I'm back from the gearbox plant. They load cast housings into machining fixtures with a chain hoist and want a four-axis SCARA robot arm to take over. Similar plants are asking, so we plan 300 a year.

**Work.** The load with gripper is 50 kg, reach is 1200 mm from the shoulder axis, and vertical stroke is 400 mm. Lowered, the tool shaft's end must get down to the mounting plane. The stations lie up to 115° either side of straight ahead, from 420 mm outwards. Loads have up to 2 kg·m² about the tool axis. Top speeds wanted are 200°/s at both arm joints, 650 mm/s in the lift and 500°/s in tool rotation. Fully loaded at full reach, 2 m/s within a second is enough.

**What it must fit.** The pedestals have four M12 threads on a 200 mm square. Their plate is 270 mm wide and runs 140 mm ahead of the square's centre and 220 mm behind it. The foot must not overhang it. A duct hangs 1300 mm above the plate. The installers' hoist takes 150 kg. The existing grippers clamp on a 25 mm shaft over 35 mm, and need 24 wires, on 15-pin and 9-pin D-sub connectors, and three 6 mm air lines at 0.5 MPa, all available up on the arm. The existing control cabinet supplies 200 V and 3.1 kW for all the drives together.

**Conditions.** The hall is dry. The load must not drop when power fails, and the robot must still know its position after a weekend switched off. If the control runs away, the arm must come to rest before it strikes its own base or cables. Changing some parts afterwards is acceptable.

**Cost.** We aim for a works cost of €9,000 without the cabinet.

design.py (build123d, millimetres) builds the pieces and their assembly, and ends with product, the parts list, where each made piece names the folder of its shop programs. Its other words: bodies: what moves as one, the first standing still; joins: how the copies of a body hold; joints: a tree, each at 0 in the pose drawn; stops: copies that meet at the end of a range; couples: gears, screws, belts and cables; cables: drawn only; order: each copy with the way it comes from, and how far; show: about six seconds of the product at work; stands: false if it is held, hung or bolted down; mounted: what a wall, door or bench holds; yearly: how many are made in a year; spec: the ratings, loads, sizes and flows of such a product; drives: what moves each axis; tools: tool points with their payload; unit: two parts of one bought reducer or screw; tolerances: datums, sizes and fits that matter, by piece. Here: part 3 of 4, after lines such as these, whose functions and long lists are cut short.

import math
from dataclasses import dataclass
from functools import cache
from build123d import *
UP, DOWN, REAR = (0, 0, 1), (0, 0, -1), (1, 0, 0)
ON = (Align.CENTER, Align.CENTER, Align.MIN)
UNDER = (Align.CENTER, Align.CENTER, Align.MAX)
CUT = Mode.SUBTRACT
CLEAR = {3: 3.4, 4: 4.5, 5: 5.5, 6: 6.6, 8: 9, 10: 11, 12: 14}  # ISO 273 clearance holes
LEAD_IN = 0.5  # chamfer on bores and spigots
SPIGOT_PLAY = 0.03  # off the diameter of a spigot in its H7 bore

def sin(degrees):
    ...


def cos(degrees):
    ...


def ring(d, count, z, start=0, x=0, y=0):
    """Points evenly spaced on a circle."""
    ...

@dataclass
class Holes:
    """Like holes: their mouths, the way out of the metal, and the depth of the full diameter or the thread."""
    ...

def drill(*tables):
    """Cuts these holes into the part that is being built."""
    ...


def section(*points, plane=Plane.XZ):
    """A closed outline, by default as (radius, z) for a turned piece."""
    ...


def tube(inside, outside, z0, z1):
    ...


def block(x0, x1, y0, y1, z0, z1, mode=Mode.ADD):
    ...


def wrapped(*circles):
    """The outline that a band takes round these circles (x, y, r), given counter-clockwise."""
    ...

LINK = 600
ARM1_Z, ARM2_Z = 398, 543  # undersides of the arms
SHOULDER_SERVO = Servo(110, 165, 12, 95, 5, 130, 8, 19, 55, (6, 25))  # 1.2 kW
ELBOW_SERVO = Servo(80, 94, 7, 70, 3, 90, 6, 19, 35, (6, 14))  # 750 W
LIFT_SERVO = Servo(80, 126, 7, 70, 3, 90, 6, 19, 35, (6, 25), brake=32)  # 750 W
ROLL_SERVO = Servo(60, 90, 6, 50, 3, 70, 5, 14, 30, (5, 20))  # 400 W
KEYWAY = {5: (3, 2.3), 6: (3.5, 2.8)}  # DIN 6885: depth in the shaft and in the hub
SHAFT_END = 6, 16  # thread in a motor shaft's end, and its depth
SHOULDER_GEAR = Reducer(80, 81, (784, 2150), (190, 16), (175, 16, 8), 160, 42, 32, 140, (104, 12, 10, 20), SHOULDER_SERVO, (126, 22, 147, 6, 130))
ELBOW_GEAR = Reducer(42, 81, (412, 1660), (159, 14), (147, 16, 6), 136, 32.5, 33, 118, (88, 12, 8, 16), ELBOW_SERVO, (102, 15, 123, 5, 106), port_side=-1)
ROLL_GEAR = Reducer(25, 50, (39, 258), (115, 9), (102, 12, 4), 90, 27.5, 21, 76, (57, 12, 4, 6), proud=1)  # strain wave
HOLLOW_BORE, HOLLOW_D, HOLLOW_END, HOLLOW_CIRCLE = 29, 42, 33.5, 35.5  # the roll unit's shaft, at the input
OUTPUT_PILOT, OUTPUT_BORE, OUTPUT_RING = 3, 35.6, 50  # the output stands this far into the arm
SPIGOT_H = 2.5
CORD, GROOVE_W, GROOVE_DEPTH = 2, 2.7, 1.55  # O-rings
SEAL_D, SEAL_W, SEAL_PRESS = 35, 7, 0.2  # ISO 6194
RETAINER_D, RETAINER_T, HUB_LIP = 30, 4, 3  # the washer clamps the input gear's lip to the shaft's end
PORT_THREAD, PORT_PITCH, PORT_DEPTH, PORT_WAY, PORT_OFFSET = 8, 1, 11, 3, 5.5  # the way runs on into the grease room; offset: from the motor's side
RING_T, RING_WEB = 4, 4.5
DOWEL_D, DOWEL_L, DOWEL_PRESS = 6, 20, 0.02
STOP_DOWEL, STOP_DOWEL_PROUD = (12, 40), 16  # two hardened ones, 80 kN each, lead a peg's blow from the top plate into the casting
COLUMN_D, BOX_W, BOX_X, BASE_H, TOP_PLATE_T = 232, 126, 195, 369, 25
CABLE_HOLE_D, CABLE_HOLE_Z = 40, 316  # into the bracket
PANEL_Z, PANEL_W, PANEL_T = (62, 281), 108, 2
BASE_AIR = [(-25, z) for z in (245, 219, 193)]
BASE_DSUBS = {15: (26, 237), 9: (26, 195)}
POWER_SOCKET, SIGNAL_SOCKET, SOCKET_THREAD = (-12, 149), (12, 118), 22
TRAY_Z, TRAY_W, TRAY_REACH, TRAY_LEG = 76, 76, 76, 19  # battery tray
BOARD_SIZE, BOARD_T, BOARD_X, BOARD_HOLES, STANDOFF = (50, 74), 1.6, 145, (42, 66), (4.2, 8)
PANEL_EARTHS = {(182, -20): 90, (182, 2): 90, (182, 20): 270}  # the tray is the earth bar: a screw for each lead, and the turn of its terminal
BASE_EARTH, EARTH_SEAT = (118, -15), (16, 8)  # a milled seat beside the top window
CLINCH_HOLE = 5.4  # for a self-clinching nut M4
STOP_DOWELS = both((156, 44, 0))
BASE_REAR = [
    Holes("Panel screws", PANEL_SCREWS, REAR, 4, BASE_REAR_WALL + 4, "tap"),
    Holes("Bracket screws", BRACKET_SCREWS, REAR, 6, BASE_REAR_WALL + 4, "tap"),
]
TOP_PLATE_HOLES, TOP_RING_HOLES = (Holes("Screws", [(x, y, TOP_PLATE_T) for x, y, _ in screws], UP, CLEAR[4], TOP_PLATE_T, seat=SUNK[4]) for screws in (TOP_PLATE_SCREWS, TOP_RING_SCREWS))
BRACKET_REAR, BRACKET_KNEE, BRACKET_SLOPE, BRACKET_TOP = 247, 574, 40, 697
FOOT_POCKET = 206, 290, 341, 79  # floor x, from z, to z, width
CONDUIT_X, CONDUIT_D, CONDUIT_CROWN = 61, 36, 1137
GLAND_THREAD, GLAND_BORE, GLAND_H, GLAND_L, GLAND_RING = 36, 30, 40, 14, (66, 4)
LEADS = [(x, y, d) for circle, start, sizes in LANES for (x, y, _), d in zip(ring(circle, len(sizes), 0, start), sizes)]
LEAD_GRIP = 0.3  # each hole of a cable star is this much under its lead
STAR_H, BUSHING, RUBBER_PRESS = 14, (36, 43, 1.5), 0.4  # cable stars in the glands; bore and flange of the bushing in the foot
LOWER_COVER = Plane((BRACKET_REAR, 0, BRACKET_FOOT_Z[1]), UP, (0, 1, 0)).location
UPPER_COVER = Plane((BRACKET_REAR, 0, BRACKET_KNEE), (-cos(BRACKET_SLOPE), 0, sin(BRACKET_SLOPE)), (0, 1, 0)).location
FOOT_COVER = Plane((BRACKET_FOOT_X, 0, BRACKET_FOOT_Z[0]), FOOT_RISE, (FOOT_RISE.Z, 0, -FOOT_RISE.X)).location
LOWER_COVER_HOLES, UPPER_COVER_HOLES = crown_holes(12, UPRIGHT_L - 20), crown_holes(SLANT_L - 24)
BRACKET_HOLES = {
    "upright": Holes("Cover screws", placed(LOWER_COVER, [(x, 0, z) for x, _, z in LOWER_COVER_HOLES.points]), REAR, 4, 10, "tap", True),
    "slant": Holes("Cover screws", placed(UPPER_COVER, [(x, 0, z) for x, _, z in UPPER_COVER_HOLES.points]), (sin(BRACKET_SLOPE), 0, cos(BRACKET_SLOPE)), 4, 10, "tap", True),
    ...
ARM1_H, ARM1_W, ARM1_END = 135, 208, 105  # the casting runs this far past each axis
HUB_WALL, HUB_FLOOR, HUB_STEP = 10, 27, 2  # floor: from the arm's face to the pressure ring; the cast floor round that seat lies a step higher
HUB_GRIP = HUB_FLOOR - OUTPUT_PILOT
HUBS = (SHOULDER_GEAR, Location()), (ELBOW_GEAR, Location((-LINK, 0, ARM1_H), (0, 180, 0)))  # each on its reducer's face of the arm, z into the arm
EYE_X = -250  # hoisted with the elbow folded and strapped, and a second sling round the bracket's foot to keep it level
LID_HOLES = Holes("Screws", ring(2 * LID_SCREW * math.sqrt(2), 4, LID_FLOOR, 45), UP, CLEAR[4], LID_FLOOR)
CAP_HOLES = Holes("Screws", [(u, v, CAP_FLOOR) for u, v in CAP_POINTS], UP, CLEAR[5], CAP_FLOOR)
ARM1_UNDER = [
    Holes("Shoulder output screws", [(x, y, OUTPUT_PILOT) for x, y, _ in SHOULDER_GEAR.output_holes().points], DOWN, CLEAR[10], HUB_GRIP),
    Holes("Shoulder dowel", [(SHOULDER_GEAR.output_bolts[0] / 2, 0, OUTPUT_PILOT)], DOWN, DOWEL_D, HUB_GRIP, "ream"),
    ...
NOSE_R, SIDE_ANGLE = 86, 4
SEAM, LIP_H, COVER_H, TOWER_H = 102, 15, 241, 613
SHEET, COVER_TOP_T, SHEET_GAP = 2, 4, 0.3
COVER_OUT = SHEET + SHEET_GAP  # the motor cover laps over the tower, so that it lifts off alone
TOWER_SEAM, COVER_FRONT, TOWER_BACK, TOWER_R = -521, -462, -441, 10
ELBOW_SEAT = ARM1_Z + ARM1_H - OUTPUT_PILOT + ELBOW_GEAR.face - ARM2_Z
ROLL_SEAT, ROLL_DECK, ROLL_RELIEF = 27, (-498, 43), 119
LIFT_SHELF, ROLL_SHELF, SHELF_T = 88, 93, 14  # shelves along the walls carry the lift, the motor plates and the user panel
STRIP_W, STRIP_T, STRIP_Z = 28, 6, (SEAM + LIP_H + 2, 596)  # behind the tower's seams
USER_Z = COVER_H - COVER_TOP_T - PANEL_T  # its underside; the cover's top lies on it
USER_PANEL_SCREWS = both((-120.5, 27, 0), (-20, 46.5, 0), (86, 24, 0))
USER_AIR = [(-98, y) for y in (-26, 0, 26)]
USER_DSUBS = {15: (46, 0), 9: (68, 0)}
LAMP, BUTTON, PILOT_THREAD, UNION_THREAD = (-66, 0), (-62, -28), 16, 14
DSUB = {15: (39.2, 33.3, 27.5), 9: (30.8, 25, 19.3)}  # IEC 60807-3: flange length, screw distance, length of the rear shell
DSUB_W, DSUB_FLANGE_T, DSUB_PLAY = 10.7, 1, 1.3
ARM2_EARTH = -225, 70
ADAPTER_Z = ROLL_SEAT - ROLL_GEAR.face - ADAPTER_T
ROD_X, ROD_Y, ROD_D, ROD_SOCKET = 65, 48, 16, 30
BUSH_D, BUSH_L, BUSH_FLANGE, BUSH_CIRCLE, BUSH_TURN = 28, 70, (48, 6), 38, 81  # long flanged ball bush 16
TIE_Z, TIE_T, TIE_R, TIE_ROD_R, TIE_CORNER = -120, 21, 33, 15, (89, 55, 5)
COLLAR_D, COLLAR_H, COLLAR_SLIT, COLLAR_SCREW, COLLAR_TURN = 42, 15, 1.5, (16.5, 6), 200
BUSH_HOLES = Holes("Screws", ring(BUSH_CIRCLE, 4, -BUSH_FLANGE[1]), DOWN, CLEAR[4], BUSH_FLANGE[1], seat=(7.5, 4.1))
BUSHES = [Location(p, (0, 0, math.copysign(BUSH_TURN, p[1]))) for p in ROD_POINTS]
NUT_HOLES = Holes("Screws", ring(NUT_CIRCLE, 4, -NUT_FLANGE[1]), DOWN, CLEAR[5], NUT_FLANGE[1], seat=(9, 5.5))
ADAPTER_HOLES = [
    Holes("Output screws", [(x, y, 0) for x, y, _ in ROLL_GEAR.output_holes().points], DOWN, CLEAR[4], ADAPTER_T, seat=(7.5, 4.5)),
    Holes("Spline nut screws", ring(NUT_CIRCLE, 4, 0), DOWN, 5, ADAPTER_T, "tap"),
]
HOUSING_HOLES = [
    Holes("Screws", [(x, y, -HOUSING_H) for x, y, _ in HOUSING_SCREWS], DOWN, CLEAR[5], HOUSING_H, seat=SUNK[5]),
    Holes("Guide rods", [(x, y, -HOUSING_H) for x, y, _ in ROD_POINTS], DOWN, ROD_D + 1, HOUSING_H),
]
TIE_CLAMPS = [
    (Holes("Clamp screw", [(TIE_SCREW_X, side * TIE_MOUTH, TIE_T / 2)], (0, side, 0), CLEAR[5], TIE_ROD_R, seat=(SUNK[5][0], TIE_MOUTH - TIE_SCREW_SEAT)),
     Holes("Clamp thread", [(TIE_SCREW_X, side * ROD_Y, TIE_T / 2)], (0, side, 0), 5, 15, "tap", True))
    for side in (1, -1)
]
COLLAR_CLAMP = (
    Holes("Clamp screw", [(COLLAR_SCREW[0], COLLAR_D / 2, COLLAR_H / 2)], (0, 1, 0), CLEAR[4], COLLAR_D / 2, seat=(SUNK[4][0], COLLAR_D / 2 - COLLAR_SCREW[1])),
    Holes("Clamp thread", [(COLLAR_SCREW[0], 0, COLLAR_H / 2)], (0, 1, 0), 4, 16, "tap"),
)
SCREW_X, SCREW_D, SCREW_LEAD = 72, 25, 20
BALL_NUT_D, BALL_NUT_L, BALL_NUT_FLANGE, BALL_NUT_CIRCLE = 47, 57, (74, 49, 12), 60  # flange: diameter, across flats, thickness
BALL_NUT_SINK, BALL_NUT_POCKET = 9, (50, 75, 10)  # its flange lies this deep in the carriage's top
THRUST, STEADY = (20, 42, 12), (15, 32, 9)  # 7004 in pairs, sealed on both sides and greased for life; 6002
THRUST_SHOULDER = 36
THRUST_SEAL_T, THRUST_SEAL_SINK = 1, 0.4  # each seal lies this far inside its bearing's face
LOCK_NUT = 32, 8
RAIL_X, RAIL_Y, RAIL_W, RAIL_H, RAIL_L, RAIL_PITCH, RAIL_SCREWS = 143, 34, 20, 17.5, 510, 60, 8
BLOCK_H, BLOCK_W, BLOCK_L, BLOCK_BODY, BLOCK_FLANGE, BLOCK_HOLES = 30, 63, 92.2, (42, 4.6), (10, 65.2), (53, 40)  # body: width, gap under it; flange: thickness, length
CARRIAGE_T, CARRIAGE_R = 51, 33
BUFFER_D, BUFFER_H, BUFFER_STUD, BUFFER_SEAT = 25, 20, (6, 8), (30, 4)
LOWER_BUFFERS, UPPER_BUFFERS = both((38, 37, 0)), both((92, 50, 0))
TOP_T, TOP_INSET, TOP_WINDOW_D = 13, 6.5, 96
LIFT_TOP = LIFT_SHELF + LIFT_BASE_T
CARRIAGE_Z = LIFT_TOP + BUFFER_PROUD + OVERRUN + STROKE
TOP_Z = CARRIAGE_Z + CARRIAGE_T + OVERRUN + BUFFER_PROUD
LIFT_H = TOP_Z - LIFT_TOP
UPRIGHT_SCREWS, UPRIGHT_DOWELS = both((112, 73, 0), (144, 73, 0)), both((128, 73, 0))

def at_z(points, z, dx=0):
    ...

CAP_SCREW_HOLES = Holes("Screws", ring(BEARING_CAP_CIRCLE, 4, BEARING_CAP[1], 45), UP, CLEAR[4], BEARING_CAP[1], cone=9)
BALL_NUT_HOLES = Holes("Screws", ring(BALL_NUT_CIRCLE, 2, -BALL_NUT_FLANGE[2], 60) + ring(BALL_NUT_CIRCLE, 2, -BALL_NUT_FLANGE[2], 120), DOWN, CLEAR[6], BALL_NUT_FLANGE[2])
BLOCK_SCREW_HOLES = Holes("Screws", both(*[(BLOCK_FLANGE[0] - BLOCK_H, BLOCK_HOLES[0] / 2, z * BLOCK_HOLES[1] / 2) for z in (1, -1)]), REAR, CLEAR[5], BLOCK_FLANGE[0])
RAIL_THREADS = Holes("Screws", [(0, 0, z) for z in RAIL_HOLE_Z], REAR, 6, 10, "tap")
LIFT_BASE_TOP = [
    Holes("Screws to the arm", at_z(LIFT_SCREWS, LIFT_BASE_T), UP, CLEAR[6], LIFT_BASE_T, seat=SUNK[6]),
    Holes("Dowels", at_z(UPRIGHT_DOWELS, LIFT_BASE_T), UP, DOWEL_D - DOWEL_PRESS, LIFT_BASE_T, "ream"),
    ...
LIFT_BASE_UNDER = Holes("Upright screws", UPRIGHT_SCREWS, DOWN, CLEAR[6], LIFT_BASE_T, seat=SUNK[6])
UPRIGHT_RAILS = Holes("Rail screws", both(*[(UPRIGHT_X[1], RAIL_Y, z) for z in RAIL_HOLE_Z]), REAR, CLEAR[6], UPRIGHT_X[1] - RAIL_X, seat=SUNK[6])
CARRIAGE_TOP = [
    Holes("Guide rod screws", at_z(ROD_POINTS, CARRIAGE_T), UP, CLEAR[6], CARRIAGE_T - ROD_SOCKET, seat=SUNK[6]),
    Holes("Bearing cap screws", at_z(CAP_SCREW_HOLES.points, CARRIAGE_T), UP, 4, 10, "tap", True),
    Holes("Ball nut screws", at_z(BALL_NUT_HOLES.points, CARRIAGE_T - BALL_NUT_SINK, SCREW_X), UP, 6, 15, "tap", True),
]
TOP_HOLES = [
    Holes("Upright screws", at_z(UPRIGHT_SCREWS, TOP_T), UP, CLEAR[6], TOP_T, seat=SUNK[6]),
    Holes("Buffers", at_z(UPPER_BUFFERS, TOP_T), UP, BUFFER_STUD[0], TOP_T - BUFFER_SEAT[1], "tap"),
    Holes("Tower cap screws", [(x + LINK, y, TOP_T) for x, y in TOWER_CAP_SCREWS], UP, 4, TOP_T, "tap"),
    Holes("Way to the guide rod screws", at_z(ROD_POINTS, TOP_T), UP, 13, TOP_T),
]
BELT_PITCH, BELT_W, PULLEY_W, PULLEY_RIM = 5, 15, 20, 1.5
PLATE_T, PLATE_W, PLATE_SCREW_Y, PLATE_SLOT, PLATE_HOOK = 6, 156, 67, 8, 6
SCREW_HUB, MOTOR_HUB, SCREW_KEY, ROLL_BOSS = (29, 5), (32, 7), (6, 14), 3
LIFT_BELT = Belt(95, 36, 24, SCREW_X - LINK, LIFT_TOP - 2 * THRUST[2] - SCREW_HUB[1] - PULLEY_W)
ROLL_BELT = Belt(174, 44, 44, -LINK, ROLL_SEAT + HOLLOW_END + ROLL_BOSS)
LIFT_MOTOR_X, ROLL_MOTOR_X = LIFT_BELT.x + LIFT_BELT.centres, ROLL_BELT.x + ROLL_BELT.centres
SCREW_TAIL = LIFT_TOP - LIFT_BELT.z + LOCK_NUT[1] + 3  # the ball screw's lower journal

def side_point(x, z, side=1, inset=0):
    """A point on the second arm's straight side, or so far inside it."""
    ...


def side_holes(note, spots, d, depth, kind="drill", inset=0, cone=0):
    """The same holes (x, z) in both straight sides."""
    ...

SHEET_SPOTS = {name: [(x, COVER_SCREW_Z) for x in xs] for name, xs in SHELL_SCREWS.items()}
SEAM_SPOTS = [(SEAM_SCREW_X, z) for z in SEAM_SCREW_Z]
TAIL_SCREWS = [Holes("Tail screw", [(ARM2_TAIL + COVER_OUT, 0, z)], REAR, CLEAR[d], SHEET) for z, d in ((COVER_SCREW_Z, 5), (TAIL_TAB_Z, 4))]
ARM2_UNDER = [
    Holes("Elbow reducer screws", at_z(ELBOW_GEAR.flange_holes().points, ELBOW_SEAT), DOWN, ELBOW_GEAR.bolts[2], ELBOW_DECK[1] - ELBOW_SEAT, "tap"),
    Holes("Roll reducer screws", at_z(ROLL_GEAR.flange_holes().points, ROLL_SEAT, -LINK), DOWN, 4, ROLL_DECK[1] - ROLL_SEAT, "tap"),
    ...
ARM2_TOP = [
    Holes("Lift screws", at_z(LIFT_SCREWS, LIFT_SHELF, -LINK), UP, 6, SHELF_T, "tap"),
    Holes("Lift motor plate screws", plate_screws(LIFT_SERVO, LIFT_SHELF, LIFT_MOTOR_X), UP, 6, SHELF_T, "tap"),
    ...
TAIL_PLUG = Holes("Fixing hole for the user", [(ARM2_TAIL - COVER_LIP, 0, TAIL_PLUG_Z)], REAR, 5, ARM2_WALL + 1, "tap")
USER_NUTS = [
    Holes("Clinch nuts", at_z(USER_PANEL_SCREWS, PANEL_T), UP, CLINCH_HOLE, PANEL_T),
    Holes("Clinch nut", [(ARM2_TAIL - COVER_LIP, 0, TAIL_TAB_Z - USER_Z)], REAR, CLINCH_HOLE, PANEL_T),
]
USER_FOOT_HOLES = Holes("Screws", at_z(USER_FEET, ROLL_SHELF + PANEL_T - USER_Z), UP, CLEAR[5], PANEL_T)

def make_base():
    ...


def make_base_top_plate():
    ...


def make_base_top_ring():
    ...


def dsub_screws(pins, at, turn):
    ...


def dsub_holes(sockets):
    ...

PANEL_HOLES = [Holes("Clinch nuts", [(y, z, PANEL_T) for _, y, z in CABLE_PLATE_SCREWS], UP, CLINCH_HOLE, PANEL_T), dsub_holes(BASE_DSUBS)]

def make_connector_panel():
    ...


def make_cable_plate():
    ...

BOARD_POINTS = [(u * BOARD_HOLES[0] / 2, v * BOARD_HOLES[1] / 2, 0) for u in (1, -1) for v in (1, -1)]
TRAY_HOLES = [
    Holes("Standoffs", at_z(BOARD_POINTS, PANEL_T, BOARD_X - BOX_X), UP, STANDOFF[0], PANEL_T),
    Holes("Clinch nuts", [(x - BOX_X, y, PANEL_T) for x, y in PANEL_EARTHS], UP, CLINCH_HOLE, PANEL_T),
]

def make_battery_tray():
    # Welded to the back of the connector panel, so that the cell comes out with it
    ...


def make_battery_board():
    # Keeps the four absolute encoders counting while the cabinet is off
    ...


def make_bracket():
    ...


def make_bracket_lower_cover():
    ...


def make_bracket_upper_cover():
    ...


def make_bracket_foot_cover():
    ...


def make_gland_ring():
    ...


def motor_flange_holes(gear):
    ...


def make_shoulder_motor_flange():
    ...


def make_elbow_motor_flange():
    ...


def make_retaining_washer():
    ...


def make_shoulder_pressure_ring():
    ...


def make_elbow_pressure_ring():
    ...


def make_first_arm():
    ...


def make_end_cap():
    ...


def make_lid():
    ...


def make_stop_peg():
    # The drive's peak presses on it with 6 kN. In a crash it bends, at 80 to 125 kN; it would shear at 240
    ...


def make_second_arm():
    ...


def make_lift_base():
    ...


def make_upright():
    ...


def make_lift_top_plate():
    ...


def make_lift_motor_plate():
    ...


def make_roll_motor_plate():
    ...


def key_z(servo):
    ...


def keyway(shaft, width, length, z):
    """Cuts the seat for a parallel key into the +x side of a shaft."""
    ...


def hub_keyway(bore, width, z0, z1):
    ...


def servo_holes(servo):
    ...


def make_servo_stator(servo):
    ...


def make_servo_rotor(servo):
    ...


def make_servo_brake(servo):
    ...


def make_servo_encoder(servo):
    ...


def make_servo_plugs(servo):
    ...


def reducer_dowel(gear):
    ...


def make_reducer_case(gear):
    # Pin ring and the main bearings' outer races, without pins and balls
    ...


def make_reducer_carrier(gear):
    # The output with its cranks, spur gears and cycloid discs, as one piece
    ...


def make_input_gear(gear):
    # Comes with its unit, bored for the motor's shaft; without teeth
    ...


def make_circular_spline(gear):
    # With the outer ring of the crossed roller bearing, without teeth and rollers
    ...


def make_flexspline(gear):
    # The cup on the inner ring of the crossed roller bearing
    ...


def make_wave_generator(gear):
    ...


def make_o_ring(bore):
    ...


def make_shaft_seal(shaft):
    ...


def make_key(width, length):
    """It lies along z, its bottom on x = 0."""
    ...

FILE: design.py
def make_ball_screw():
    # Bought with its ends machined; the ball thread is drawn at its major diameter
    with BuildPart() as screw:
        revolve(tube(0, THRUST[0], -SCREW_TAIL, 0), Axis.Z)
        revolve(tube(0, STEADY[0], LIFT_H, LIFT_H + TOP_T - 1), Axis.Z)
        Cylinder(SCREW_D / 2, LIFT_H - 1, align=ON)
        Cylinder(STEADY[0] / 2 + 2, LIFT_H, align=ON)  # this shoulder touches only the inner ring
        chamfer(screw.edges().group_by(Axis.Z)[0] + screw.edges().group_by(Axis.Z)[-1], LEAD_IN)
        revolve(tube(14.3, SCREW_D, LIFT_H + STEADY[2], LIFT_H + STEADY[2] + 1.1), Axis.Z, mode=CUT)  # DIN 471 groove
        keyway(THRUST[0], *SCREW_KEY, LIFT_BELT.z + PULLEY_W / 2 - LIFT_TOP)
    return screw.part


def make_ball_nut():
    across, flats, thick = BALL_NUT_FLANGE
    with BuildPart() as nut:
        Cylinder((BALL_NUT_D - SPIGOT_PLAY) / 2, BALL_NUT_L - thick, align=ON)
        chamfer(nut.edges().group_by(Axis.Z)[-1], 0.8)
        Cylinder(across / 2, thick, align=UNDER)
        Box(flats, across, 2 * BALL_NUT_L, mode=Mode.INTERSECT)
        Hole(SCREW_D / 2 + 0.2)
        drill(BALL_NUT_HOLES)
    return nut.part


def rail_section(play):
    side, waist = RAIL_W / 2 + play, 7.3 + play
    half = [(play, side), (-7, side), (-9.7, waist), (-12, waist), (-14.7, side), (-RAIL_H - play, side)]
    return section(*half, *[(x, -y) for x, y in half[::-1]], plane=Plane.XY)


@cache
def make_rail():
    with BuildPart() as rail:
        extrude(Pos(0, 0, (LIFT_H - RAIL_L) / 2) * rail_section(0), amount=RAIL_L, dir=UP)
        drill(RAIL_THREADS)
    return rail.part


@cache
def make_rail_block():
    with BuildPart() as runner:
        block(-BLOCK_H, -BLOCK_BODY[1], -BLOCK_BODY[0] / 2, BLOCK_BODY[0] / 2, -BLOCK_L / 2, BLOCK_L / 2)
        block(-BLOCK_H, BLOCK_FLANGE[0] - BLOCK_H, -BLOCK_W / 2, BLOCK_W / 2, -BLOCK_FLANGE[1] / 2, BLOCK_FLANGE[1] / 2)
        extrude(rail_section(0.02), amount=BLOCK_L, both=True, mode=CUT)
        drill(BLOCK_SCREW_HOLES)
    return runner.part


@cache
def make_ball_bush():
    with BuildPart() as bush:
        revolve(tube(0, BUSH_D, -BUSH_FLANGE[1], BUSH_L - BUSH_FLANGE[1]), Axis.Z)
        chamfer(bush.edges().group_by(Axis.Z)[-1], LEAD_IN)
        Cylinder(BUSH_FLANGE[0] / 2, BUSH_FLANGE[1], align=UNDER)
        Hole(ROD_D / 2 + 0.02)
        drill(BUSH_HOLES)
    return bush.part


def inner_ring_d(size):
    return size[0] + 0.32 * (size[1] - size[0])


@cache
def make_bearing_ring(size, outer):
    (bore, outside, width), parting = size, inner_ring_d(size)
    with BuildPart() as race:
        revolve(tube(parting + 0.5, outside, 0, width) if outer else tube(bore, parting, 0, width), Axis.Z)
        if outer:
            chamfer(race.edges().filter_by(GeomType.CIRCLE).group_by(SortBy.RADIUS)[-1], 0.3)
    return race.part


@cache
def make_thrust_outer_ring():
    # With its balls and cage, and a recess for the seal in each face
    recess = THRUST_SEAL_SINK + THRUST_SEAL_T
    with BuildPart() as race:
        add(make_bearing_ring(THRUST, True))
        for z in (0, THRUST[2] - recess):
            revolve(tube(0, THRUST_SHOULDER, z, z + recess), Axis.Z, mode=CUT)
    return race.part


@cache
def make_thrust_seal():
    # Its lip runs on the inner ring
    return make_sleeve(inner_ring_d(THRUST), THRUST_SHOULDER, THRUST_SEAL_T)


@cache
def make_lock_nut():
    with BuildPart() as nut:
        revolve(section((THRUST[0] / 2, 0), (13.3, 0), (LOCK_NUT[0] / 2, 1.5), (LOCK_NUT[0] / 2, LOCK_NUT[1]), (THRUST[0] / 2, LOCK_NUT[1])), Axis.Z)
        with PolarLocations(LOCK_NUT[0] / 2, 4):
            Box(4, 4, LOCK_NUT[1], align=ON, mode=CUT)
    return nut.part


def make_circlip(inside, outside, thick):
    with BuildPart() as clip:
        revolve(tube(inside, outside, 0, thick), Axis.Z, 330)
    return clip.part


@cache
def make_buffer():
    with BuildPart() as buffer:
        Cylinder(BUFFER_D / 2, BUFFER_H, align=ON)
        fillet(buffer.edges().group_by(Axis.Z)[-1], 2)
        Cylinder(BUFFER_STUD[0] / 2, BUFFER_STUD[1], align=UNDER)
    return buffer.part


def toothed(teeth, phase):
    """Adds an HTD 5M pulley's body and its flanges, with a groove at this angle."""
    tips = teeth * BELT_PITCH / math.tau - 0.57
    with BuildSketch() as outline:
        Circle(tips)
        with PolarLocations(tips, teeth, phase):
            Polygon((0.3, 1.8), (-2.16, 1), (-2.16, -1), (0.3, -1.8), align=None, mode=CUT)
    extrude(outline.sketch, amount=PULLEY_W, dir=UP)
    with Locations((0, 0, 0), (0, 0, PULLEY_W - PULLEY_RIM)):
        Cylinder(tips + 2.2, PULLEY_RIM, align=ON)


def pulley_set_screw(bore):
    return Holes("Set screw", [(0, MOTOR_HUB[0] / 2, PULLEY_W + MOTOR_HUB[1] / 2)], (0, 1, 0), 4, (MOTOR_HUB[0] - bore) / 2 + 1, "tap")


def make_keyed_pulley(teeth, phase, bore, key, hub):
    with BuildPart() as pulley:
        toothed(teeth, phase)
        Cylinder(hub[0] / 2, PULLEY_W + hub[1], align=ON)
        Hole(bore / 2)
        hub_keyway(bore, key, 0, PULLEY_W + hub[1])
        if hub == MOTOR_HUB:
            drill(pulley_set_screw(bore))
    return pulley.part


ROLL_PULLEY_WEB = 13.5
ROLL_PULLEY_HOLES = Holes("Screws", ring(HOLLOW_CIRCLE, 6, ROLL_PULLEY_WEB), UP, CLEAR[3], ROLL_PULLEY_WEB + ROLL_BOSS)


def make_roll_pulley():
    with BuildPart() as pulley:
        toothed(ROLL_BELT.driven, ROLL_BELT.phases[0])
        Cylinder(HOLLOW_D / 2 + 4, ROLL_BOSS, align=UNDER)
        revolve(tube(HOLLOW_D, HOLLOW_D + 8, -ROLL_BOSS - 3, -ROLL_BOSS), Axis.Z)  # centres it on the reducer's input
        revolve(tube(0, HOLLOW_D + 1, ROLL_PULLEY_WEB, PULLEY_W), Axis.Z, mode=CUT)
        Hole(HOLLOW_BORE / 2)
        drill(ROLL_PULLEY_HOLES)
    return pulley.part


def make_belt(belt):
    tooth, back = ((-1.6, -0.58), (-0.9, -2.5), (0.9, -2.5), (1.6, -0.58)), 1.17
    (r1, r2), c = belt.radii, belt.centres
    with BuildPart() as loop:
        with BuildSketch():
            add(wrapped((0, 0, r1 + back), (c, 0, r2 + back)))
            Polygon(*[belt.point((k + 0.5) * BELT_PITCH + s, h) for k in range(belt.teeth) for s, h in tooth][::-1], align=None, mode=CUT)
        extrude(amount=BELT_W, dir=UP)
    return loop.part


# ================================================================ bought: fittings and fasteners
def hexagon(flats, z0, z1, mode=Mode.ADD, turn=0):
    with BuildSketch(Plane.XY.offset(z0)) as outline:
        RegularPolygon(flats / 2, 6, major_radius=False, rotation=turn)
    extrude(outline.sketch, amount=z1 - z0, mode=mode)


def make_eye_bolt():
    # DIN 580 M12
    with BuildPart() as bolt:
        revolve(section((0, -20.5), (5, -20.5), (6, -19.5), (6, 0), (15, 0), (15, 4.5), (14.7, 4.5), (3.4, 10), (0, 10)), Axis.Z)
        with Locations(Location((0, 0, 26), (90, 0, 0))):
            Torus(21, 6)
    return bolt.part


NIPPLE_THREAD_L, NIPPLE_FLATS, PLUG_LENGTH, PLUG_KEY = 5.5, 9, 8, 4


def make_grease_nipple(lean):
    """DIN 71412 A, straight, or B, whose head leans toward +x."""
    body, root, neck = (8, 4.5, 5) if lean else (3, 2, 1)
    head = Plane((0, 0, root), (cos(lean), 0, -sin(lean)), (0, -1, 0))
    with BuildPart() as nipple:
        Cylinder(PORT_THREAD / 2, NIPPLE_THREAD_L, align=UNDER)
        chamfer(nipple.edges().group_by(Axis.Z)[0], 0.6)
        hexagon(NIPPLE_FLATS, 0, body, turn=30)
        bead = [(r, neck + z) for r, z in ((3, 0), (2.45, 1.4), (2.45, 2.8), (3.25, 3.8), (3.25, 4.9), (1.6, 7.5), (0, 7.5))]
        revolve(section((0, 0), (3, 0), *bead, plane=head), Axis(head.origin, head.y_dir))
        revolve(tube(0, 2.5, -NIPPLE_THREAD_L, root), Axis.Z, mode=CUT)  # up to its ball valve
    return nipple.part


@cache
def make_grease_plug():
    # DIN 906; its taper thread is drawn plain
    with BuildPart() as plug:
        Cylinder(PORT_THREAD / 2, PLUG_LENGTH, align=UNDER)
        chamfer(plug.edges().filter_by(GeomType.CIRCLE), 0.6)
        hexagon(PLUG_KEY, -PLUG_LENGTH / 2, 0, CUT)
    return plug.part


@cache
def make_gland():
    with BuildPart() as gland:
        hexagon(56, 20, GLAND_H - 5)
        Cylinder(30.5, GLAND_H, align=ON, mode=Mode.INTERSECT)
        revolve(section((0, -GLAND_L), (GLAND_THREAD / 2, -GLAND_L), (GLAND_THREAD / 2, 0), (29, 0), (29, 18), (27, 20), (27, GLAND_H - 2), (25, GLAND_H), (0, GLAND_H)), Axis.Z)
        Hole(GLAND_BORE / 2)
        revolve(tube(0, CONDUIT_D + 0.4, 16, GLAND_H), Axis.Z, mode=CUT)
    return gland.part


@cache
def make_cable_star():
    # Grips each lead, so that the conduit's swing pulls on no plug; the slits that let the leads in are left out
    with BuildPart() as star:
        Cylinder((GLAND_BORE + RUBBER_PRESS) / 2, STAR_H, align=ON)
        drill(*[Holes("Lead", [(u, v, 0)], DOWN, d - LEAD_GRIP, STAR_H) for u, v, d in LEADS])
    return star.part


def make_cable_bushing():
    bore, flange, thick = BUSHING
    with BuildPart() as bushing:
        revolve(tube(bore, CABLE_HOLE_D + RUBBER_PRESS, BOX_X - FOOT_POCKET[0], 0), Axis.Z)
        revolve(tube(bore, flange, 0, thick), Axis.Z)
    return bushing.part


@cache
def make_panel_nut(thread, flats, thick):
    with BuildPart() as nut:
        hexagon(flats, 0, thick)
        Hole(thread / 2)
    return nut.part


UNION_L, SOCKET_L, DSUB_L, PILOT_L = 20, 18, 12, 28  # how far each reaches behind its seat
HARNESS_PLUG, DSUB_PLUG = (26, 10, 14), (8, 6, 8)  # width, length on or in its socket, length behind it


@cache
def make_air_union():
    with BuildPart() as union:
        hexagon(17, 0, 4)
        revolve(section((0, -UNION_L), (UNION_THREAD / 2, -UNION_L), (UNION_THREAD / 2, 0), (6.5, 0), (6.5, 9), (4.5, 9), (4.5, 10.5), (6, 10.5), (6, 12), (0, 12)), Axis.Z)
        Hole(3)
    return union.part


@cache
def make_round_socket():
    with BuildPart() as socket:
        hexagon(27, 0, 6)
        revolve(section((0, -SOCKET_L), (SOCKET_THREAD / 2, -SOCKET_L), (SOCKET_THREAD / 2, 0), (13, 0), (13, 12), (14, 12), (14, 22), (12, 26), (9, 26), (9, 12), (0, 12)), Axis.Z)
        block(7, 10, -1, 1, 12, 25)  # key
        with Locations(*ring(10, 6, 12)):
            Cylinder(0.8, 9, align=ON)
    return socket.part


@cache
def make_harness_plug():
    # Screws onto the back of a feed-through socket and shrouds its contacts; it passes the bracket's gland thread
    d, thread, back = HARNESS_PLUG
    with BuildPart() as plug:
        revolve(tube(0, d, -back, thread), Axis.Z)
        chamfer(plug.edges().group_by(Axis.Z)[0], 2)
        Cylinder(SOCKET_THREAD / 2, thread, align=ON, mode=CUT)
    return plug.part


def dsub_tongue(pins, over=0):
    """The D shape keys the plug."""
    with BuildSketch() as tongue:
        Trapezoid(DSUB[pins][2] - 3 + over, DSUB_PLUG[0] + over, 80, rotation=90)
        fillet(tongue.vertices(), 2)
    return tongue.sketch


@cache
def make_dsub_plug(pins):
    # The harness's end, held in the back of a feed-through socket by its shell's grip
    with BuildPart() as plug:
        Box(DSUB_W, DSUB[pins][2], DSUB_PLUG[2], align=UNDER)
        extrude(dsub_tongue(pins, DOWEL_PRESS), amount=DSUB_PLUG[1], dir=UP)
    return plug.part


@cache
def make_dsub(pins):
    """It lies along y."""
    flange, screws, body = DSUB[pins]
    with BuildPart() as socket:
        Box(12.5, flange, DSUB_FLANGE_T, align=ON)
        Box(DSUB_W, body, DSUB_L, align=UNDER)
        extrude(dsub_tongue(pins), amount=7, dir=UP)
        extrude(Pos(0, 0, -DSUB_L) * dsub_tongue(pins), amount=DSUB_PLUG[1], dir=UP, mode=CUT)
        drill(Holes("Screws", at_z(dsub_screws(pins, (0, 0), 90), DSUB_FLANGE_T), UP, 3.1, DSUB_FLANGE_T))
    return socket.part


@cache
def make_jack_post():
    # Holds a D-sub socket and takes the screw of its plug
    with BuildPart() as post:
        hexagon(5.5, 0, 5)
        Cylinder(1.5, 6, align=UNDER)
        revolve(tube(0, 3, 1.5, 5), Axis.Z, mode=CUT)
    return post.part


@cache
def make_clinch_nut():
    with BuildPart() as nut:
        revolve(section((2, -0.9), (CLINCH_HOLE / 2, -0.9), (CLINCH_HOLE / 2, 0), (3.95, 0), (3.95, 2), (2, 2)), Axis.Z)
    return nut.part


def make_lamp():
    with BuildPart() as lamp:
        Cylinder(11, 19, align=ON)
        fillet(lamp.edges().group_by(Axis.Z)[-1], 9)
        Cylinder(PILOT_THREAD / 2, PILOT_L, align=UNDER)
    return lamp.part


def make_button():
    with BuildPart() as button:
        revolve(section((0, -PILOT_L), (PILOT_THREAD / 2, -PILOT_L), (PILOT_THREAD / 2, 0), (9, 0), (9, 3), (6, 3), (6, 6), (0, 6)), Axis.Z)
    return button.part


TERMINAL_T, TERMINAL_END = 0.8, (-10, 0, 14)


@cache
def make_ring_terminal():
    with BuildPart() as terminal:
        Cylinder(4, TERMINAL_T, align=ON)
        block(TERMINAL_END[0], 0, -2, 2, 0, TERMINAL_T)
        with Locations((TERMINAL_END[0], 0)):
            Cylinder(2.5, TERMINAL_END[2], align=ON)
        Hole(2.15)
    return terminal.part


HEAD = {3: 5.5, 4: 7, 5: 8.5, 6: 10, 8: 13, 10: 16}
HEX_KEY = {3: 2.5, 4: 3, 5: 4, 6: 5, 8: 6, 10: 8}
WASHER, LOCK_WASHER = (6.4, 12, 1.6), (4.3, 8, 0.5)


@cache
def make_screw(standard, d, length):
    """ISO 4762 cap, ISO 7380 button, ISO 10642 countersunk or ISO 4026 set screw."""
    r, tip = d / 2, min(0.12 * d, 0.6)
    head = {
        "ISO4762": [(r, 0), (HEAD[d] / 2, 0), (HEAD[d] / 2, 0.9 * d), (0.45 * HEAD[d], d), (0, d)],
        "ISO7380": [(r, 0), (0.95 * d, 0), (0.95 * d, 0.08 * d), (0.86 * d, 0.22 * d), (0.66 * d, 0.42 * d), (0.39 * d, 0.55 * d), (0, 0.55 * d)],
        "ISO10642": [(r, -0.62 * d), (1.12 * d, 0), (0, 0)],
        "ISO4026": [(r, 0), (0, 0)],
    }[standard]
    key, top = {"ISO4762": HEX_KEY[d], "ISO4026": d / 2}.get(standard, 0.6 * d), head[-1][1]
    with BuildPart() as screw:
        revolve(section((0, -length), (r - tip, -length), (r, tip - length), *head), Axis.Z)
        hexagon(key, top - (0.55 if standard == "ISO4762" else 0.4) * d, top, CUT)
    return screw.part


@cache
def make_sleeve(inside, outside, length):
    """Washers, shims and standoffs."""
    with BuildPart() as sleeve:
        revolve(tube(inside, outside, 0, length), Axis.Z)
    return sleeve.part


@cache
def make_dowel(d=DOWEL_D, length=DOWEL_L):
    with BuildPart() as dowel:
        Cylinder(d / 2, length, align=ON)
        chamfer(dowel.edges().filter_by(GeomType.CIRCLE), d / 10)
    return dowel.part


# ================================================================ where everything stands
HERE, FLIP = Location(), Rot(180, 0, 0)
ARM1, ARM2 = Pos(0, 0, ARM1_Z), Pos(-LINK, 0, ARM2_Z)
QUILL = ARM2 * Pos(-LINK, 0, 0)
SHOULDER, ELBOW, ROLL = Pos(0, 0, BASE_H), ARM2 * Pos(0, 0, ELBOW_SEAT) * Rot(0, 180, 0), QUILL * Pos(0, 0, ROLL_SEAT) * FLIP
SHOULDER_MOTOR, ELBOW_MOTOR = SHOULDER * Pos(0, 0, SHOULDER_GEAR.motor_z), ELBOW * Pos(0, 0, ELBOW_GEAR.motor_z)
SHOULDER_FLANGE, ELBOW_FLANGE = SHOULDER * Pos(0, 0, -SHOULDER_GEAR.depth), ELBOW * Pos(0, 0, -ELBOW_GEAR.depth)
SHOULDER_PORT, ELBOW_PORT = (at * Pos(motor_flange_holes(gear)[2].points[0]) * FLIP for at, gear in ((SHOULDER_FLANGE, SHOULDER_GEAR), (ELBOW_FLANGE, ELBOW_GEAR)))
LIFT_PLATE, ROLL_PLATE = ARM2 * Pos(LIFT_MOTOR_X, 0, LIFT_SHELF), ARM2 * Pos(ROLL_MOTOR_X, 0, ROLL_SHELF)
LIFT_MOTOR, ROLL_MOTOR = LIFT_PLATE * Pos(0, 0, PLATE_T) * FLIP, ROLL_PLATE * Pos(0, 0, PLATE_T) * FLIP
LIFT_CASE, LIFT_SHAFT_END = LIFT_MOTOR * Rot(0, 0, 90), LIFT_MOTOR * Pos(0, 0, LIFT_SERVO.shaft_l)  # its plugs look sideways
LIFT_PULLEY, ROLL_PULLEY = ARM2 * Pos(LIFT_MOTOR_X, 0, LIFT_BELT.z + PULLEY_W) * FLIP, ARM2 * Pos(ROLL_MOTOR_X, 0, ROLL_BELT.z)
LIFT, UPRIGHT, CARRIAGE, TOP = (QUILL * Pos(0, 0, z) for z in (LIFT_SHELF, LIFT_TOP, CARRIAGE_Z, TOP_Z))
SCREW, BALL_NUT = UPRIGHT * Pos(SCREW_X, 0, 0), CARRIAGE * Pos(SCREW_X, 0, CARRIAGE_T - BALL_NUT_SINK) * FLIP
QUILL_CAP = CARRIAGE * Pos(0, 0, CARRIAGE_T)
ADAPTER, TIE = QUILL * Pos(0, 0, ADAPTER_Z), QUILL * Pos(0, 0, TIE_Z)
COLLAR = TIE * Pos(0, 0, TIE_T + 1) * Rot(0, 0, COLLAR_TURN)
RAILS = [UPRIGHT * Pos(RAIL_X, side * RAIL_Y, 0) for side in (1, -1)]
BLOCKS = [CARRIAGE * Pos(RAIL_X, side * RAIL_Y, CARRIAGE_T / 2) for side in (1, -1)]
PANEL = Plane((BOX_X, 0, 0), (0, 1, 0), REAR).location
PANEL_FACE, CABLE_PLATE_FACE = PANEL * Pos(0, 0, PANEL_T), PANEL * Pos(0, 0, 2 * PANEL_T)
TRAY = Pos(BOX_X, 0, TRAY_Z)
BOARD = Pos(BOARD_X, 0, TRAY_Z + STANDOFF[1])
USER, COVER_TOP = ARM2 * Pos(0, 0, USER_Z), ARM2 * Pos(0, 0, COVER_H - COVER_TOP_T)
USER_FACE = USER * Pos(0, 0, PANEL_T)
END_CAPS = [ARM1 * Plane((x, 0, ARM1_H / 2), (0, 1, 0), (way, 0, 0)).location for x, way in ((ARM1_END, 1), (-LINK - ARM1_END, -1))]
LIDS = [ARM1 * Pos(0, 0, ARM1_H), ARM1 * Pos(-LINK, 0, 0) * FLIP]
PEGS = [arm * Pos(p) * FLIP for arm, holes in ((ARM1, ARM1_UNDER[-1]), (ARM2, ARM2_UNDER[-1])) for p in holes.points]
HUB_FLOORS = [ARM1 * hub * Pos(0, 0, HUB_FLOOR) for _, hub in HUBS]
STRIPS = [ARM2 * Pos(side_point(TOWER_SEAM, STRIP_Z[0], side, inset)) * Rot(0, 0, side * SIDE_ANGLE) * Rot(90, 0, 0) for side, inset in ((1, SHEET), (-1, SHEET + STRIP_T))]
EARTHS = [
    *[Pos(x, y, TRAY_Z + PANEL_T) * Rot(0, 0, turn) for (x, y), turn in PANEL_EARTHS.items()],
    Pos(*BASE_EARTH, BASE_H - EARTH_SEAT[1]) * Rot(0, 0, 180),
    ARM2 * Pos(*ARM2_EARTH, ROLL_SHELF) * Rot(0, 0, 270),
]
TERMINALS = [*EARTHS[:3], EARTHS[3] * Pos(0, 0, TERMINAL_T) * FLIP, EARTHS[4]]  # the base's hangs down into the top window
EARTH_SCREWS = [at * Pos(0, 0, TERMINAL_T + LOCK_WASHER[2]) for at in EARTHS]
GLAND_RINGS = [Pos(CONDUIT_X, 0, BRACKET_TOP), USER_FACE]
GLANDS = [at * Pos(0, 0, GLAND_RING[1]) for at in GLAND_RINGS]
STARS = [GLANDS[0] * Pos(0, 0, STAR_H) * Rot(0, 180, 0), GLANDS[1]]
DSUBS = {pins: [PANEL_FACE * Pos(*BASE_DSUBS[pins]), USER_FACE * Pos(*USER_DSUBS[pins])] for pins in DSUB}


def on(place, points):
    return [place * Pos(*p) for p in points]


def in_holes(place, *tables, lift=0):
    return [place * at for holes in tables for at in holes.places(lift)]


def key_place(motor, servo):
    return motor * Pos(servo.shaft / 2 - KEYWAY[servo.key[0]][0], 0, key_z(servo))


def joint_screws(name, at, gear, housing, output, lengths):
    """The five sets of screws in a shoulder or elbow drive."""
    flange, motor = at * Pos(0, 0, -gear.depth), at * Pos(0, 0, gear.motor_z)
    return {
        f"{name} motor screw": (CAP, gear.servo.screw, lengths[0], housing, in_holes(motor, servo_holes(gear.servo))),
        f"{name} flange screw": (CAP, gear.motor_flange[3], lengths[1], housing, in_holes(flange, motor_flange_holes(gear)[0])),
        f"{name} centre screw": (CAP, SHAFT_END[0], 20, f"{name.lower()} rotor", [at * Pos(0, 0, gear.hub_end + RETAINER_T)]),
        f"{name} reducer screw": (CAP, gear.bolts[2], 30, housing, in_holes(at, gear.flange_holes())),
        f"{name} output screw": (CAP, gear.output_bolts[2], lengths[2], output, in_holes(at, gear.output_holes(), lift=HUB_GRIP + RING_T)),
    }


def shell_screws(spots, out=0):
    return in_holes(ARM2, *side_holes("Screws", spots, 5, SHEET, inset=-out))


CAP, BUTTON_HEAD, SUNK_HEAD, SET = "ISO4762", "ISO7380", "ISO10642", "ISO4026"
SCREWS = {  # standard, thread, length, the body that carries them, their places
    **joint_screws("Shoulder", SHOULDER, SHOULDER_GEAR, "base", "first arm", (25, 35, 45)),
    **joint_screws("Elbow", ELBOW, ELBOW_GEAR, "second arm", "first arm", (16, 30, 40)),
    "Top plate screw": (CAP, 4, 30, "base", in_holes(SHOULDER, TOP_PLATE_HOLES, TOP_RING_HOLES)),
    "Panel screw": (BUTTON_HEAD, 4, 10, "base", in_holes(HERE, BASE_REAR[0], lift=PANEL_T)),
    "Cable plate screw": (BUTTON_HEAD, 4, 6, "base", in_holes(PANEL, PANEL_HOLES[0], lift=PANEL_T)),
    "Board screw": (CAP, 3, 6, "base", on(BOARD, at_z(BOARD_POINTS, BOARD_T))),
    "Panel earth screw": (CAP, 4, 6, "base", EARTH_SCREWS[:3]),
    "Base earth screw": (CAP, 4, 8, "base", EARTH_SCREWS[3:4]),

    "Bracket screw": (CAP, 6, 20, "base", in_holes(HERE, BRACKET_HOLES["base"])),
    "Bracket cover screw": (BUTTON_HEAD, 4, 10, "base", in_holes(LOWER_COVER, LOWER_COVER_HOLES) + in_holes(UPPER_COVER, UPPER_COVER_HOLES)),
    "Foot cover screw": (BUTTON_HEAD, 4, 8, "base", in_holes(HERE, BRACKET_HOLES["foot"], lift=SHEET)),
    "End cap screw": (CAP, 5, 12, "first arm", [p for at in END_CAPS for p in in_holes(at, CAP_HOLES)]),
    "Shoulder lid screw": (BUTTON_HEAD, 4, 10, "first arm", in_holes(LIDS[0], LID_HOLES)),
    "Elbow lid screw": (BUTTON_HEAD, 4, 10, "first arm", in_holes(LIDS[1], LID_HOLES)),
    "Roll reducer screw": (CAP, 4, 20, "second arm", in_holes(ROLL, ROLL_GEAR.flange_holes())),
    "Adapter screw": (CAP, 4, 12, "spline nut", in_holes(ADAPTER, ADAPTER_HOLES[0])),
    "Spline nut screw": (CAP, 5, 12, "spline nut", in_holes(ADAPTER, NUT_HOLES)),
    "Roll pulley screw": (CAP, 3, 20, "roll input", in_holes(QUILL * Pos(0, 0, ROLL_BELT.z), ROLL_PULLEY_HOLES)),
    "Roll motor screw": (CAP, 5, 12, "second arm", in_holes(ROLL_MOTOR, servo_holes(ROLL_SERVO))),
    "Roll plate screw": (CAP, 6, 20, "second arm", in_holes(ARM2, ARM2_TOP[2], lift=PLATE_T + WASHER[2])),
    "Roll set screw": (SET, 4, 8, "roll rotor", in_holes(ROLL_PULLEY, pulley_set_screw(ROLL_SERVO.shaft), lift=8 - (MOTOR_HUB[0] - ROLL_SERVO.shaft) / 2)),
    "Lift motor screw": (CAP, 6, 14, "second arm", in_holes(LIFT_MOTOR, servo_holes(LIFT_SERVO))),
    "Lift plate screw": (CAP, 6, 20, "second arm", in_holes(ARM2, ARM2_TOP[1], lift=PLATE_T + WASHER[2])),
    "Lift set screw": (SET, 4, 6, "lift rotor", in_holes(LIFT_PULLEY, pulley_set_screw(LIFT_SERVO.shaft), lift=6 - (MOTOR_HUB[0] - LIFT_SERVO.shaft) / 2)),
    "Lift centre screw": (CAP, SHAFT_END[0], 16, "lift rotor", [LIFT_SHAFT_END * Pos(0, 0, RETAINER_T)]),
    "Bush screw": (CAP, 4, 12, "second arm", [p for at in BUSHES for p in in_holes(QUILL * at, BUSH_HOLES)]),
    "Nose housing screw": (CAP, 5, 25, "second arm", in_holes(QUILL, HOUSING_HOLES[0])),
    "Lift base screw": (CAP, 6, 30, "second arm", in_holes(LIFT, LIFT_BASE_TOP[0])),
    "Upright foot screw": (CAP, 6, 35, "second arm", in_holes(LIFT, LIFT_BASE_UNDER)),
    "Upright head screw": (CAP, 6, 20, "second arm", in_holes(TOP, TOP_HOLES[0])),
    "Rail screw": (CAP, 6, 14, "second arm", in_holes(UPRIGHT, UPRIGHT_RAILS)),
    "Thrust cap screw": (SUNK_HEAD, 4, 12, "second arm", in_holes(SCREW, CAP_SCREW_HOLES)),
    "Quill cap screw": (SUNK_HEAD, 4, 12, "carriage", in_holes(QUILL_CAP, CAP_SCREW_HOLES)),
    "Block screw": (CAP, 5, 20, "carriage", [p for at in BLOCKS for p in in_holes(at, BLOCK_SCREW_HOLES)]),
    "Ball nut screw": (BUTTON_HEAD, 6, 25, "carriage", in_holes(BALL_NUT, BALL_NUT_HOLES)),
    "Rod screw": (CAP, 6, 25, "carriage", in_holes(CARRIAGE, CARRIAGE_TOP[0])),
    "Tie plate screw": (CAP, 5, 20, "carriage", in_holes(TIE, TIE_CLAMPS[0][0], TIE_CLAMPS[1][0])),
    "Collar screw": (CAP, 4, 12, "quill", in_holes(COLLAR, COLLAR_CLAMP[0])),
    "Arm earth screw": (CAP, 4, 12, "second arm", EARTH_SCREWS[4:]),
    "Panel foot screw": (CAP, 5, 12, "second arm", in_holes(USER, USER_FOOT_HOLES)),
    "User panel screw": (BUTTON_HEAD, 4, 10, "second arm", on(COVER_TOP, at_z(USER_PANEL_SCREWS, COVER_TOP_T)) + in_holes(ARM2, TAIL_SCREWS[1])),
    "Motor cover screw": (BUTTON_HEAD, 5, 8, "second arm", shell_screws(SHEET_SPOTS["cover"], COVER_OUT) + in_holes(ARM2, TAIL_SCREWS[0])),
    "Tail plug screw": (BUTTON_HEAD, 5, 8, "second arm", in_holes(ARM2, TAIL_PLUG)),
    "Rear shell screw": (BUTTON_HEAD, 5, 8, "second arm", shell_screws(SHEET_SPOTS["rear"])),
    "Front shell screw": (BUTTON_HEAD, 5, 8, "second arm", shell_screws(SHEET_SPOTS["front"] + SEAM_SPOTS)),
    "Tower cap screw": (BUTTON_HEAD, 4, 10, "second arm", in_holes(TOP, TOP_HOLES[2], lift=SHEET)),
}


def screws(name):
    standard, d, length, _, places = SCREWS[name]
    return [at * make_screw(standard, d, length) for at in places]


def behind(face, points):
    """Places for the nuts on the back of a panel."""
    return [face * Pos(*p, -PANEL_T) * FLIP for p in points]


RING_Z = GROOVE_DEPTH - CORD / 2  # an O-ring lies on its groove's floor
THRUST_Z = (-2 * THRUST[2], -THRUST[2])
THRUST_SEAL_Z = THRUST_SEAL_SINK, THRUST[2] - THRUST_SEAL_SINK - THRUST_SEAL_T
JACK_POSTS = in_holes(PANEL, PANEL_HOLES[1]) + in_holes(USER, dsub_holes(USER_DSUBS))

if __name__ == "__main__":
    assembly = Compound(children=[
        HERE * make_base(),  # Base-1
        SHOULDER * make_base_top_plate(),  # Base top plate-1
        SHOULDER * make_base_top_ring(),  # Base top ring-1
        *[at * make_dowel(*STOP_DOWEL) for at in on(SHOULDER, at_z(STOP_DOWELS, STOP_DOWEL_PROUD - STOP_DOWEL[1]))],  # Stop dowel
        PANEL * make_connector_panel(),  # Connector panel-1
        PANEL_FACE * make_cable_plate(),  # Cable plate-1
        TRAY * make_battery_tray(),  # Battery tray-1
        *[at * make_sleeve(3, *STANDOFF) for at in on(Pos(BOARD_X, 0, TRAY_Z), BOARD_POINTS)],  # Standoff
        BOARD * make_battery_board(),  # Battery board-1
        *[at * make_ring_terminal() for at in TERMINALS],  # Earth terminal
        *[at * Pos(0, 0, TERMINAL_T) * make_sleeve(*LOCK_WASHER) for at in EARTHS],  # Toothed washer
        CABLE_PLATE_FACE * Pos(*POWER_SOCKET) * make_round_socket(),  # Power socket-1
        CABLE_PLATE_FACE * Pos(*SIGNAL_SOCKET) * make_round_socket(),  # Signal socket-1
        *[at * make_panel_nut(SOCKET_THREAD, 26, 4) for at in behind(CABLE_PLATE_FACE, (POWER_SOCKET, SIGNAL_SOCKET))],  # Socket nut
        CABLE_PLATE_FACE * Pos(*POWER_SOCKET, -SOCKET_L) * make_harness_plug(),  # Power plug-1
        CABLE_PLATE_FACE * Pos(*SIGNAL_SOCKET, -SOCKET_L) * make_harness_plug(),  # Signal plug-1
        *[at * make_air_union() for at in on(PANEL_FACE, BASE_AIR) + on(USER_FACE, USER_AIR)],  # Air union
        *[at * make_panel_nut(UNION_THREAD, 17, 4) for at in behind(PANEL_FACE, BASE_AIR) + behind(USER_FACE, USER_AIR)],  # Union nut
        *[at * make_dsub(15) for at in DSUBS[15]],  # D-sub 15
        *[at * make_dsub(9) for at in DSUBS[9]],  # D-sub 9
        *[at * Pos(0, 0, -DSUB_L) * make_dsub_plug(15) for at in DSUBS[15]],  # D-sub plug 15
        *[at * Pos(0, 0, -DSUB_L) * make_dsub_plug(9) for at in DSUBS[9]],  # D-sub plug 9
        *[at * Pos(0, 0, DSUB_FLANGE_T) * make_jack_post() for at in JACK_POSTS],  # Jack post
        *[at * Pos(0, 0, -PANEL_T) * FLIP * make_panel_nut(3, 5.5, 2.4) for at in JACK_POSTS],  # Jack post nut
        *[at * Pos(0, 0, -PANEL_T) * FLIP * make_clinch_nut() for at in in_holes(PANEL, PANEL_HOLES[0]) + in_holes(TRAY, TRAY_HOLES[1]) + in_holes(USER, *USER_NUTS)],  # Clinch nut
        HERE * make_bracket(),  # Bracket-1
        LOWER_COVER * make_bracket_lower_cover(),  # Bracket lower cover-1
        UPPER_COVER * make_bracket_upper_cover(),  # Bracket upper cover-1
        FOOT_COVER * make_bracket_foot_cover(),  # Bracket foot cover-1
        *[at * make_gland_ring() for at in GLAND_RINGS],  # Gland ring
        *[at * make_gland() for at in GLANDS],  # Conduit gland
        *[at * make_cable_star() for at in STARS],  # Cable star
        Pos(FOOT_POCKET[0], 0, CABLE_HOLE_Z) * Rot(0, 90, 0) * make_cable_bushing(),  # Cable bushing-1
        USER * FLIP * make_panel_nut(GLAND_THREAD, 46, 6),  # Gland nut-1
        SHOULDER * make_reducer_case(SHOULDER_GEAR),  # Shoulder reducer case-1
        SHOULDER * make_reducer_carrier(SHOULDER_GEAR),  # Shoulder reducer carrier-1
        SHOULDER * make_input_gear(SHOULDER_GEAR),  # Shoulder input gear-1
        SHOULDER_FLANGE * make_shoulder_motor_flange(),  # Shoulder motor flange-1
        SHOULDER_FLANGE * Pos(0, 0, RING_Z) * make_o_ring(SHOULDER_GEAR.motor_flange[4]),  # Shoulder flange O-ring-1
        SHOULDER_FLANGE * Pos(0, 0, SPIGOT_H - SEAL_W) * make_shaft_seal(SHOULDER_SERVO.shaft),  # Shaft seal-1
        SHOULDER_MOTOR * make_servo_stator(SHOULDER_SERVO),  # Shoulder stator-1
        SHOULDER_MOTOR * make_servo_rotor(SHOULDER_SERVO),  # Shoulder rotor-1
        SHOULDER_MOTOR * make_servo_encoder(SHOULDER_SERVO),  # Shoulder encoder-1
        SHOULDER_MOTOR * make_servo_plugs(SHOULDER_SERVO),  # Shoulder plugs-1
        key_place(SHOULDER_MOTOR, SHOULDER_SERVO) * make_key(*SHOULDER_SERVO.key),  # Long key-1
        *[at * Pos(0, 0, gear.hub_end) * make_retaining_washer() for at, gear in ((SHOULDER, SHOULDER_GEAR), (ELBOW, ELBOW_GEAR))],  # Retaining washer
        *[at * Pos(0, 0, gear.face - RING_Z) * make_o_ring(OUTPUT_RING) for at, gear in ((SHOULDER, SHOULDER_GEAR), (ELBOW, ELBOW_GEAR))],  # Output O-ring
        *[at * Pos(reducer_dowel(gear)) * Pos(0, 0, -DOWEL_L / 2) * make_dowel() for at, gear in ((SHOULDER, SHOULDER_GEAR), (ELBOW, ELBOW_GEAR))],  # Dowel
        ARM1 * make_first_arm(),  # First arm-1
        HUB_FLOORS[0] * make_shoulder_pressure_ring(),  # Shoulder pressure ring-1
        HUB_FLOORS[1] * make_elbow_pressure_ring(),  # Elbow pressure ring-1
        SHOULDER_PORT * make_grease_nipple(45),  # Shoulder grease nipple-1
        HUB_FLOORS[1] * make_grease_nipple(0),  # Elbow grease nipple-1
        *[at * make_grease_plug() for at in (HUB_FLOORS[0], ELBOW_PORT)],  # Grease plug
        *[at * make_end_cap() for at in END_CAPS],  # End cap
        *[at * make_lid() for at in LIDS],  # Lid
        *[at * make_stop_peg() for at in PEGS],  # Stop peg
        ARM1 * Pos(EYE_X, 0, ARM1_H) * make_eye_bolt(),  # Lifting eye-1
        ELBOW * make_reducer_case(ELBOW_GEAR),  # Elbow reducer case-1
        ELBOW * make_reducer_carrier(ELBOW_GEAR),  # Elbow reducer carrier-1
        ELBOW * make_input_gear(ELBOW_GEAR),  # Elbow input gear-1
        ELBOW_FLANGE * make_elbow_motor_flange(),  # Elbow motor flange-1
        ELBOW_FLANGE * Pos(0, 0, RING_Z) * make_o_ring(ELBOW_GEAR.motor_flange[4]),  # Elbow flange O-ring-1
        ELBOW_FLANGE * Pos(0, 0, SPIGOT_H - SEAL_W) * make_shaft_seal(ELBOW_SERVO.shaft),  # Shaft seal-2
        ELBOW_MOTOR * make_servo_stator(ELBOW_SERVO),  # Elbow stator-1
        ELBOW_MOTOR * make_servo_rotor(ELBOW_SERVO),  # Elbow rotor-1
        ELBOW_MOTOR * make_servo_encoder(ELBOW_SERVO),  # Elbow encoder-1
        ELBOW_MOTOR * make_servo_plugs(ELBOW_SERVO),  # Elbow plugs-1
        key_place(ELBOW_MOTOR, ELBOW_SERVO) * make_key(*ELBOW_SERVO.key),  # Key-1
        ARM2 * make_second_arm(),  # Second arm-1
        ROLL * make_circular_spline(ROLL_GEAR),  # Roll circular spline-1
        ROLL * make_flexspline(ROLL_GEAR),  # Roll flexspline-1
        ROLL * make_wave_generator(ROLL_GEAR),  # Roll wave generator-1
        QUILL * Pos(0, 0, ROLL_BELT.z) * make_roll_pulley(),  # Roll pulley-1
        QUILL * Pos(0, 0, ROLL_BELT.z + (PULLEY_W - BELT_W) / 2) * make_belt(ROLL_BELT),  # Roll belt-1
        ROLL_PULLEY * make_keyed_pulley(ROLL_BELT.driver, ROLL_BELT.phases[1], ROLL_SERVO.shaft, ROLL_SERVO.key[0], MOTOR_HUB),  # Roll motor pulley-1
        ROLL_PLATE * make_roll_motor_plate(),  # Roll motor plate-1
        ROLL_MOTOR * make_servo_stator(ROLL_SERVO),  # Roll stator-1
        ROLL_MOTOR * make_servo_rotor(ROLL_SERVO),  # Roll rotor-1
        ROLL_MOTOR * make_servo_encoder(ROLL_SERVO),  # Roll encoder-1
        ROLL_MOTOR * make_servo_plugs(ROLL_SERVO),  # Roll plugs-1
        key_place(ROLL_MOTOR, ROLL_SERVO) * make_key(*ROLL_SERVO.key),  # Roll key-1
        *[at * make_sleeve(*WASHER) for at in in_holes(ARM2, ARM2_TOP[2], ARM2_TOP[1], lift=PLATE_T)],  # Plate washer
        LIFT_PLATE * make_lift_motor_plate(),  # Lift motor plate-1
        LIFT_CASE * make_servo_stator(LIFT_SERVO),  # Lift stator-1
        LIFT_MOTOR * make_servo_rotor(LIFT_SERVO),  # Lift rotor-1
        LIFT_CASE * make_servo_brake(LIFT_SERVO),  # Lift brake-1
        LIFT_CASE * make_servo_encoder(LIFT_SERVO),  # Lift encoder-1
        LIFT_CASE * make_servo_plugs(LIFT_SERVO),  # Lift plugs-1
        key_place(LIFT_MOTOR, LIFT_SERVO) * make_key(*LIFT_SERVO.key),  # Long key-2
        LIFT_PULLEY * make_keyed_pulley(LIFT_BELT.driver, -LIFT_BELT.phases[1], LIFT_SERVO.shaft, LIFT_SERVO.key[0], MOTOR_HUB),  # Lift motor pulley-1
        LIFT_SHAFT_END * make_retaining_washer(),  # Retaining washer-3
        ARM2 * Pos(LIFT_BELT.x, 0, LIFT_BELT.z + (PULLEY_W - BELT_W) / 2) * make_belt(LIFT_BELT),  # Lift belt-1
        ARM2 * Pos(LIFT_BELT.x, 0, LIFT_BELT.z) * make_keyed_pulley(LIFT_BELT.driven, LIFT_BELT.phases[0], THRUST[0], SCREW_KEY[0], SCREW_HUB),  # Lift pulley-1
        ARM2 * Pos(LIFT_BELT.x + THRUST[0] / 2 - KEYWAY[6][0], 0, LIFT_BELT.z + PULLEY_W / 2) * make_key(*SCREW_KEY),  # Key-2
        LIFT * make_lift_base(),  # Lift base-1
        *[at * make_dowel() for at in on(UPRIGHT, at_z(UPRIGHT_DOWELS, -DOWEL_L / 2))],  # Dowel
        UPRIGHT * make_upright(),  # Upright-1
        TOP * make_lift_top_plate(),  # Lift top plate-1
        *[at * make_rail() for at in RAILS],  # Rail
        *[at * make_rail_block() for at in BLOCKS],  # Rail block
        *[at * Pos(0, 0, -BUFFER_SEAT[1]) * make_buffer() for at in on(UPRIGHT, LOWER_BUFFERS) + on(TOP * FLIP, UPPER_BUFFERS)],  # Buffer
        SCREW * make_ball_screw(),  # Ball screw-1
        BALL_NUT * make_ball_nut(),  # Ball nut-1
        *[at * Pos(0, 0, z) * make_thrust_outer_ring() for at in (SCREW, QUILL_CAP) for z in THRUST_Z],  # Thrust bearing outer ring
        *[at * Pos(0, 0, z) * make_bearing_ring(THRUST, False) for at in (SCREW, QUILL_CAP) for z in THRUST_Z],  # Thrust bearing inner ring
        *[at * Pos(0, 0, z + face) * make_thrust_seal() for at in (SCREW, QUILL_CAP) for z in THRUST_Z for face in THRUST_SEAL_Z],  # Thrust bearing seal
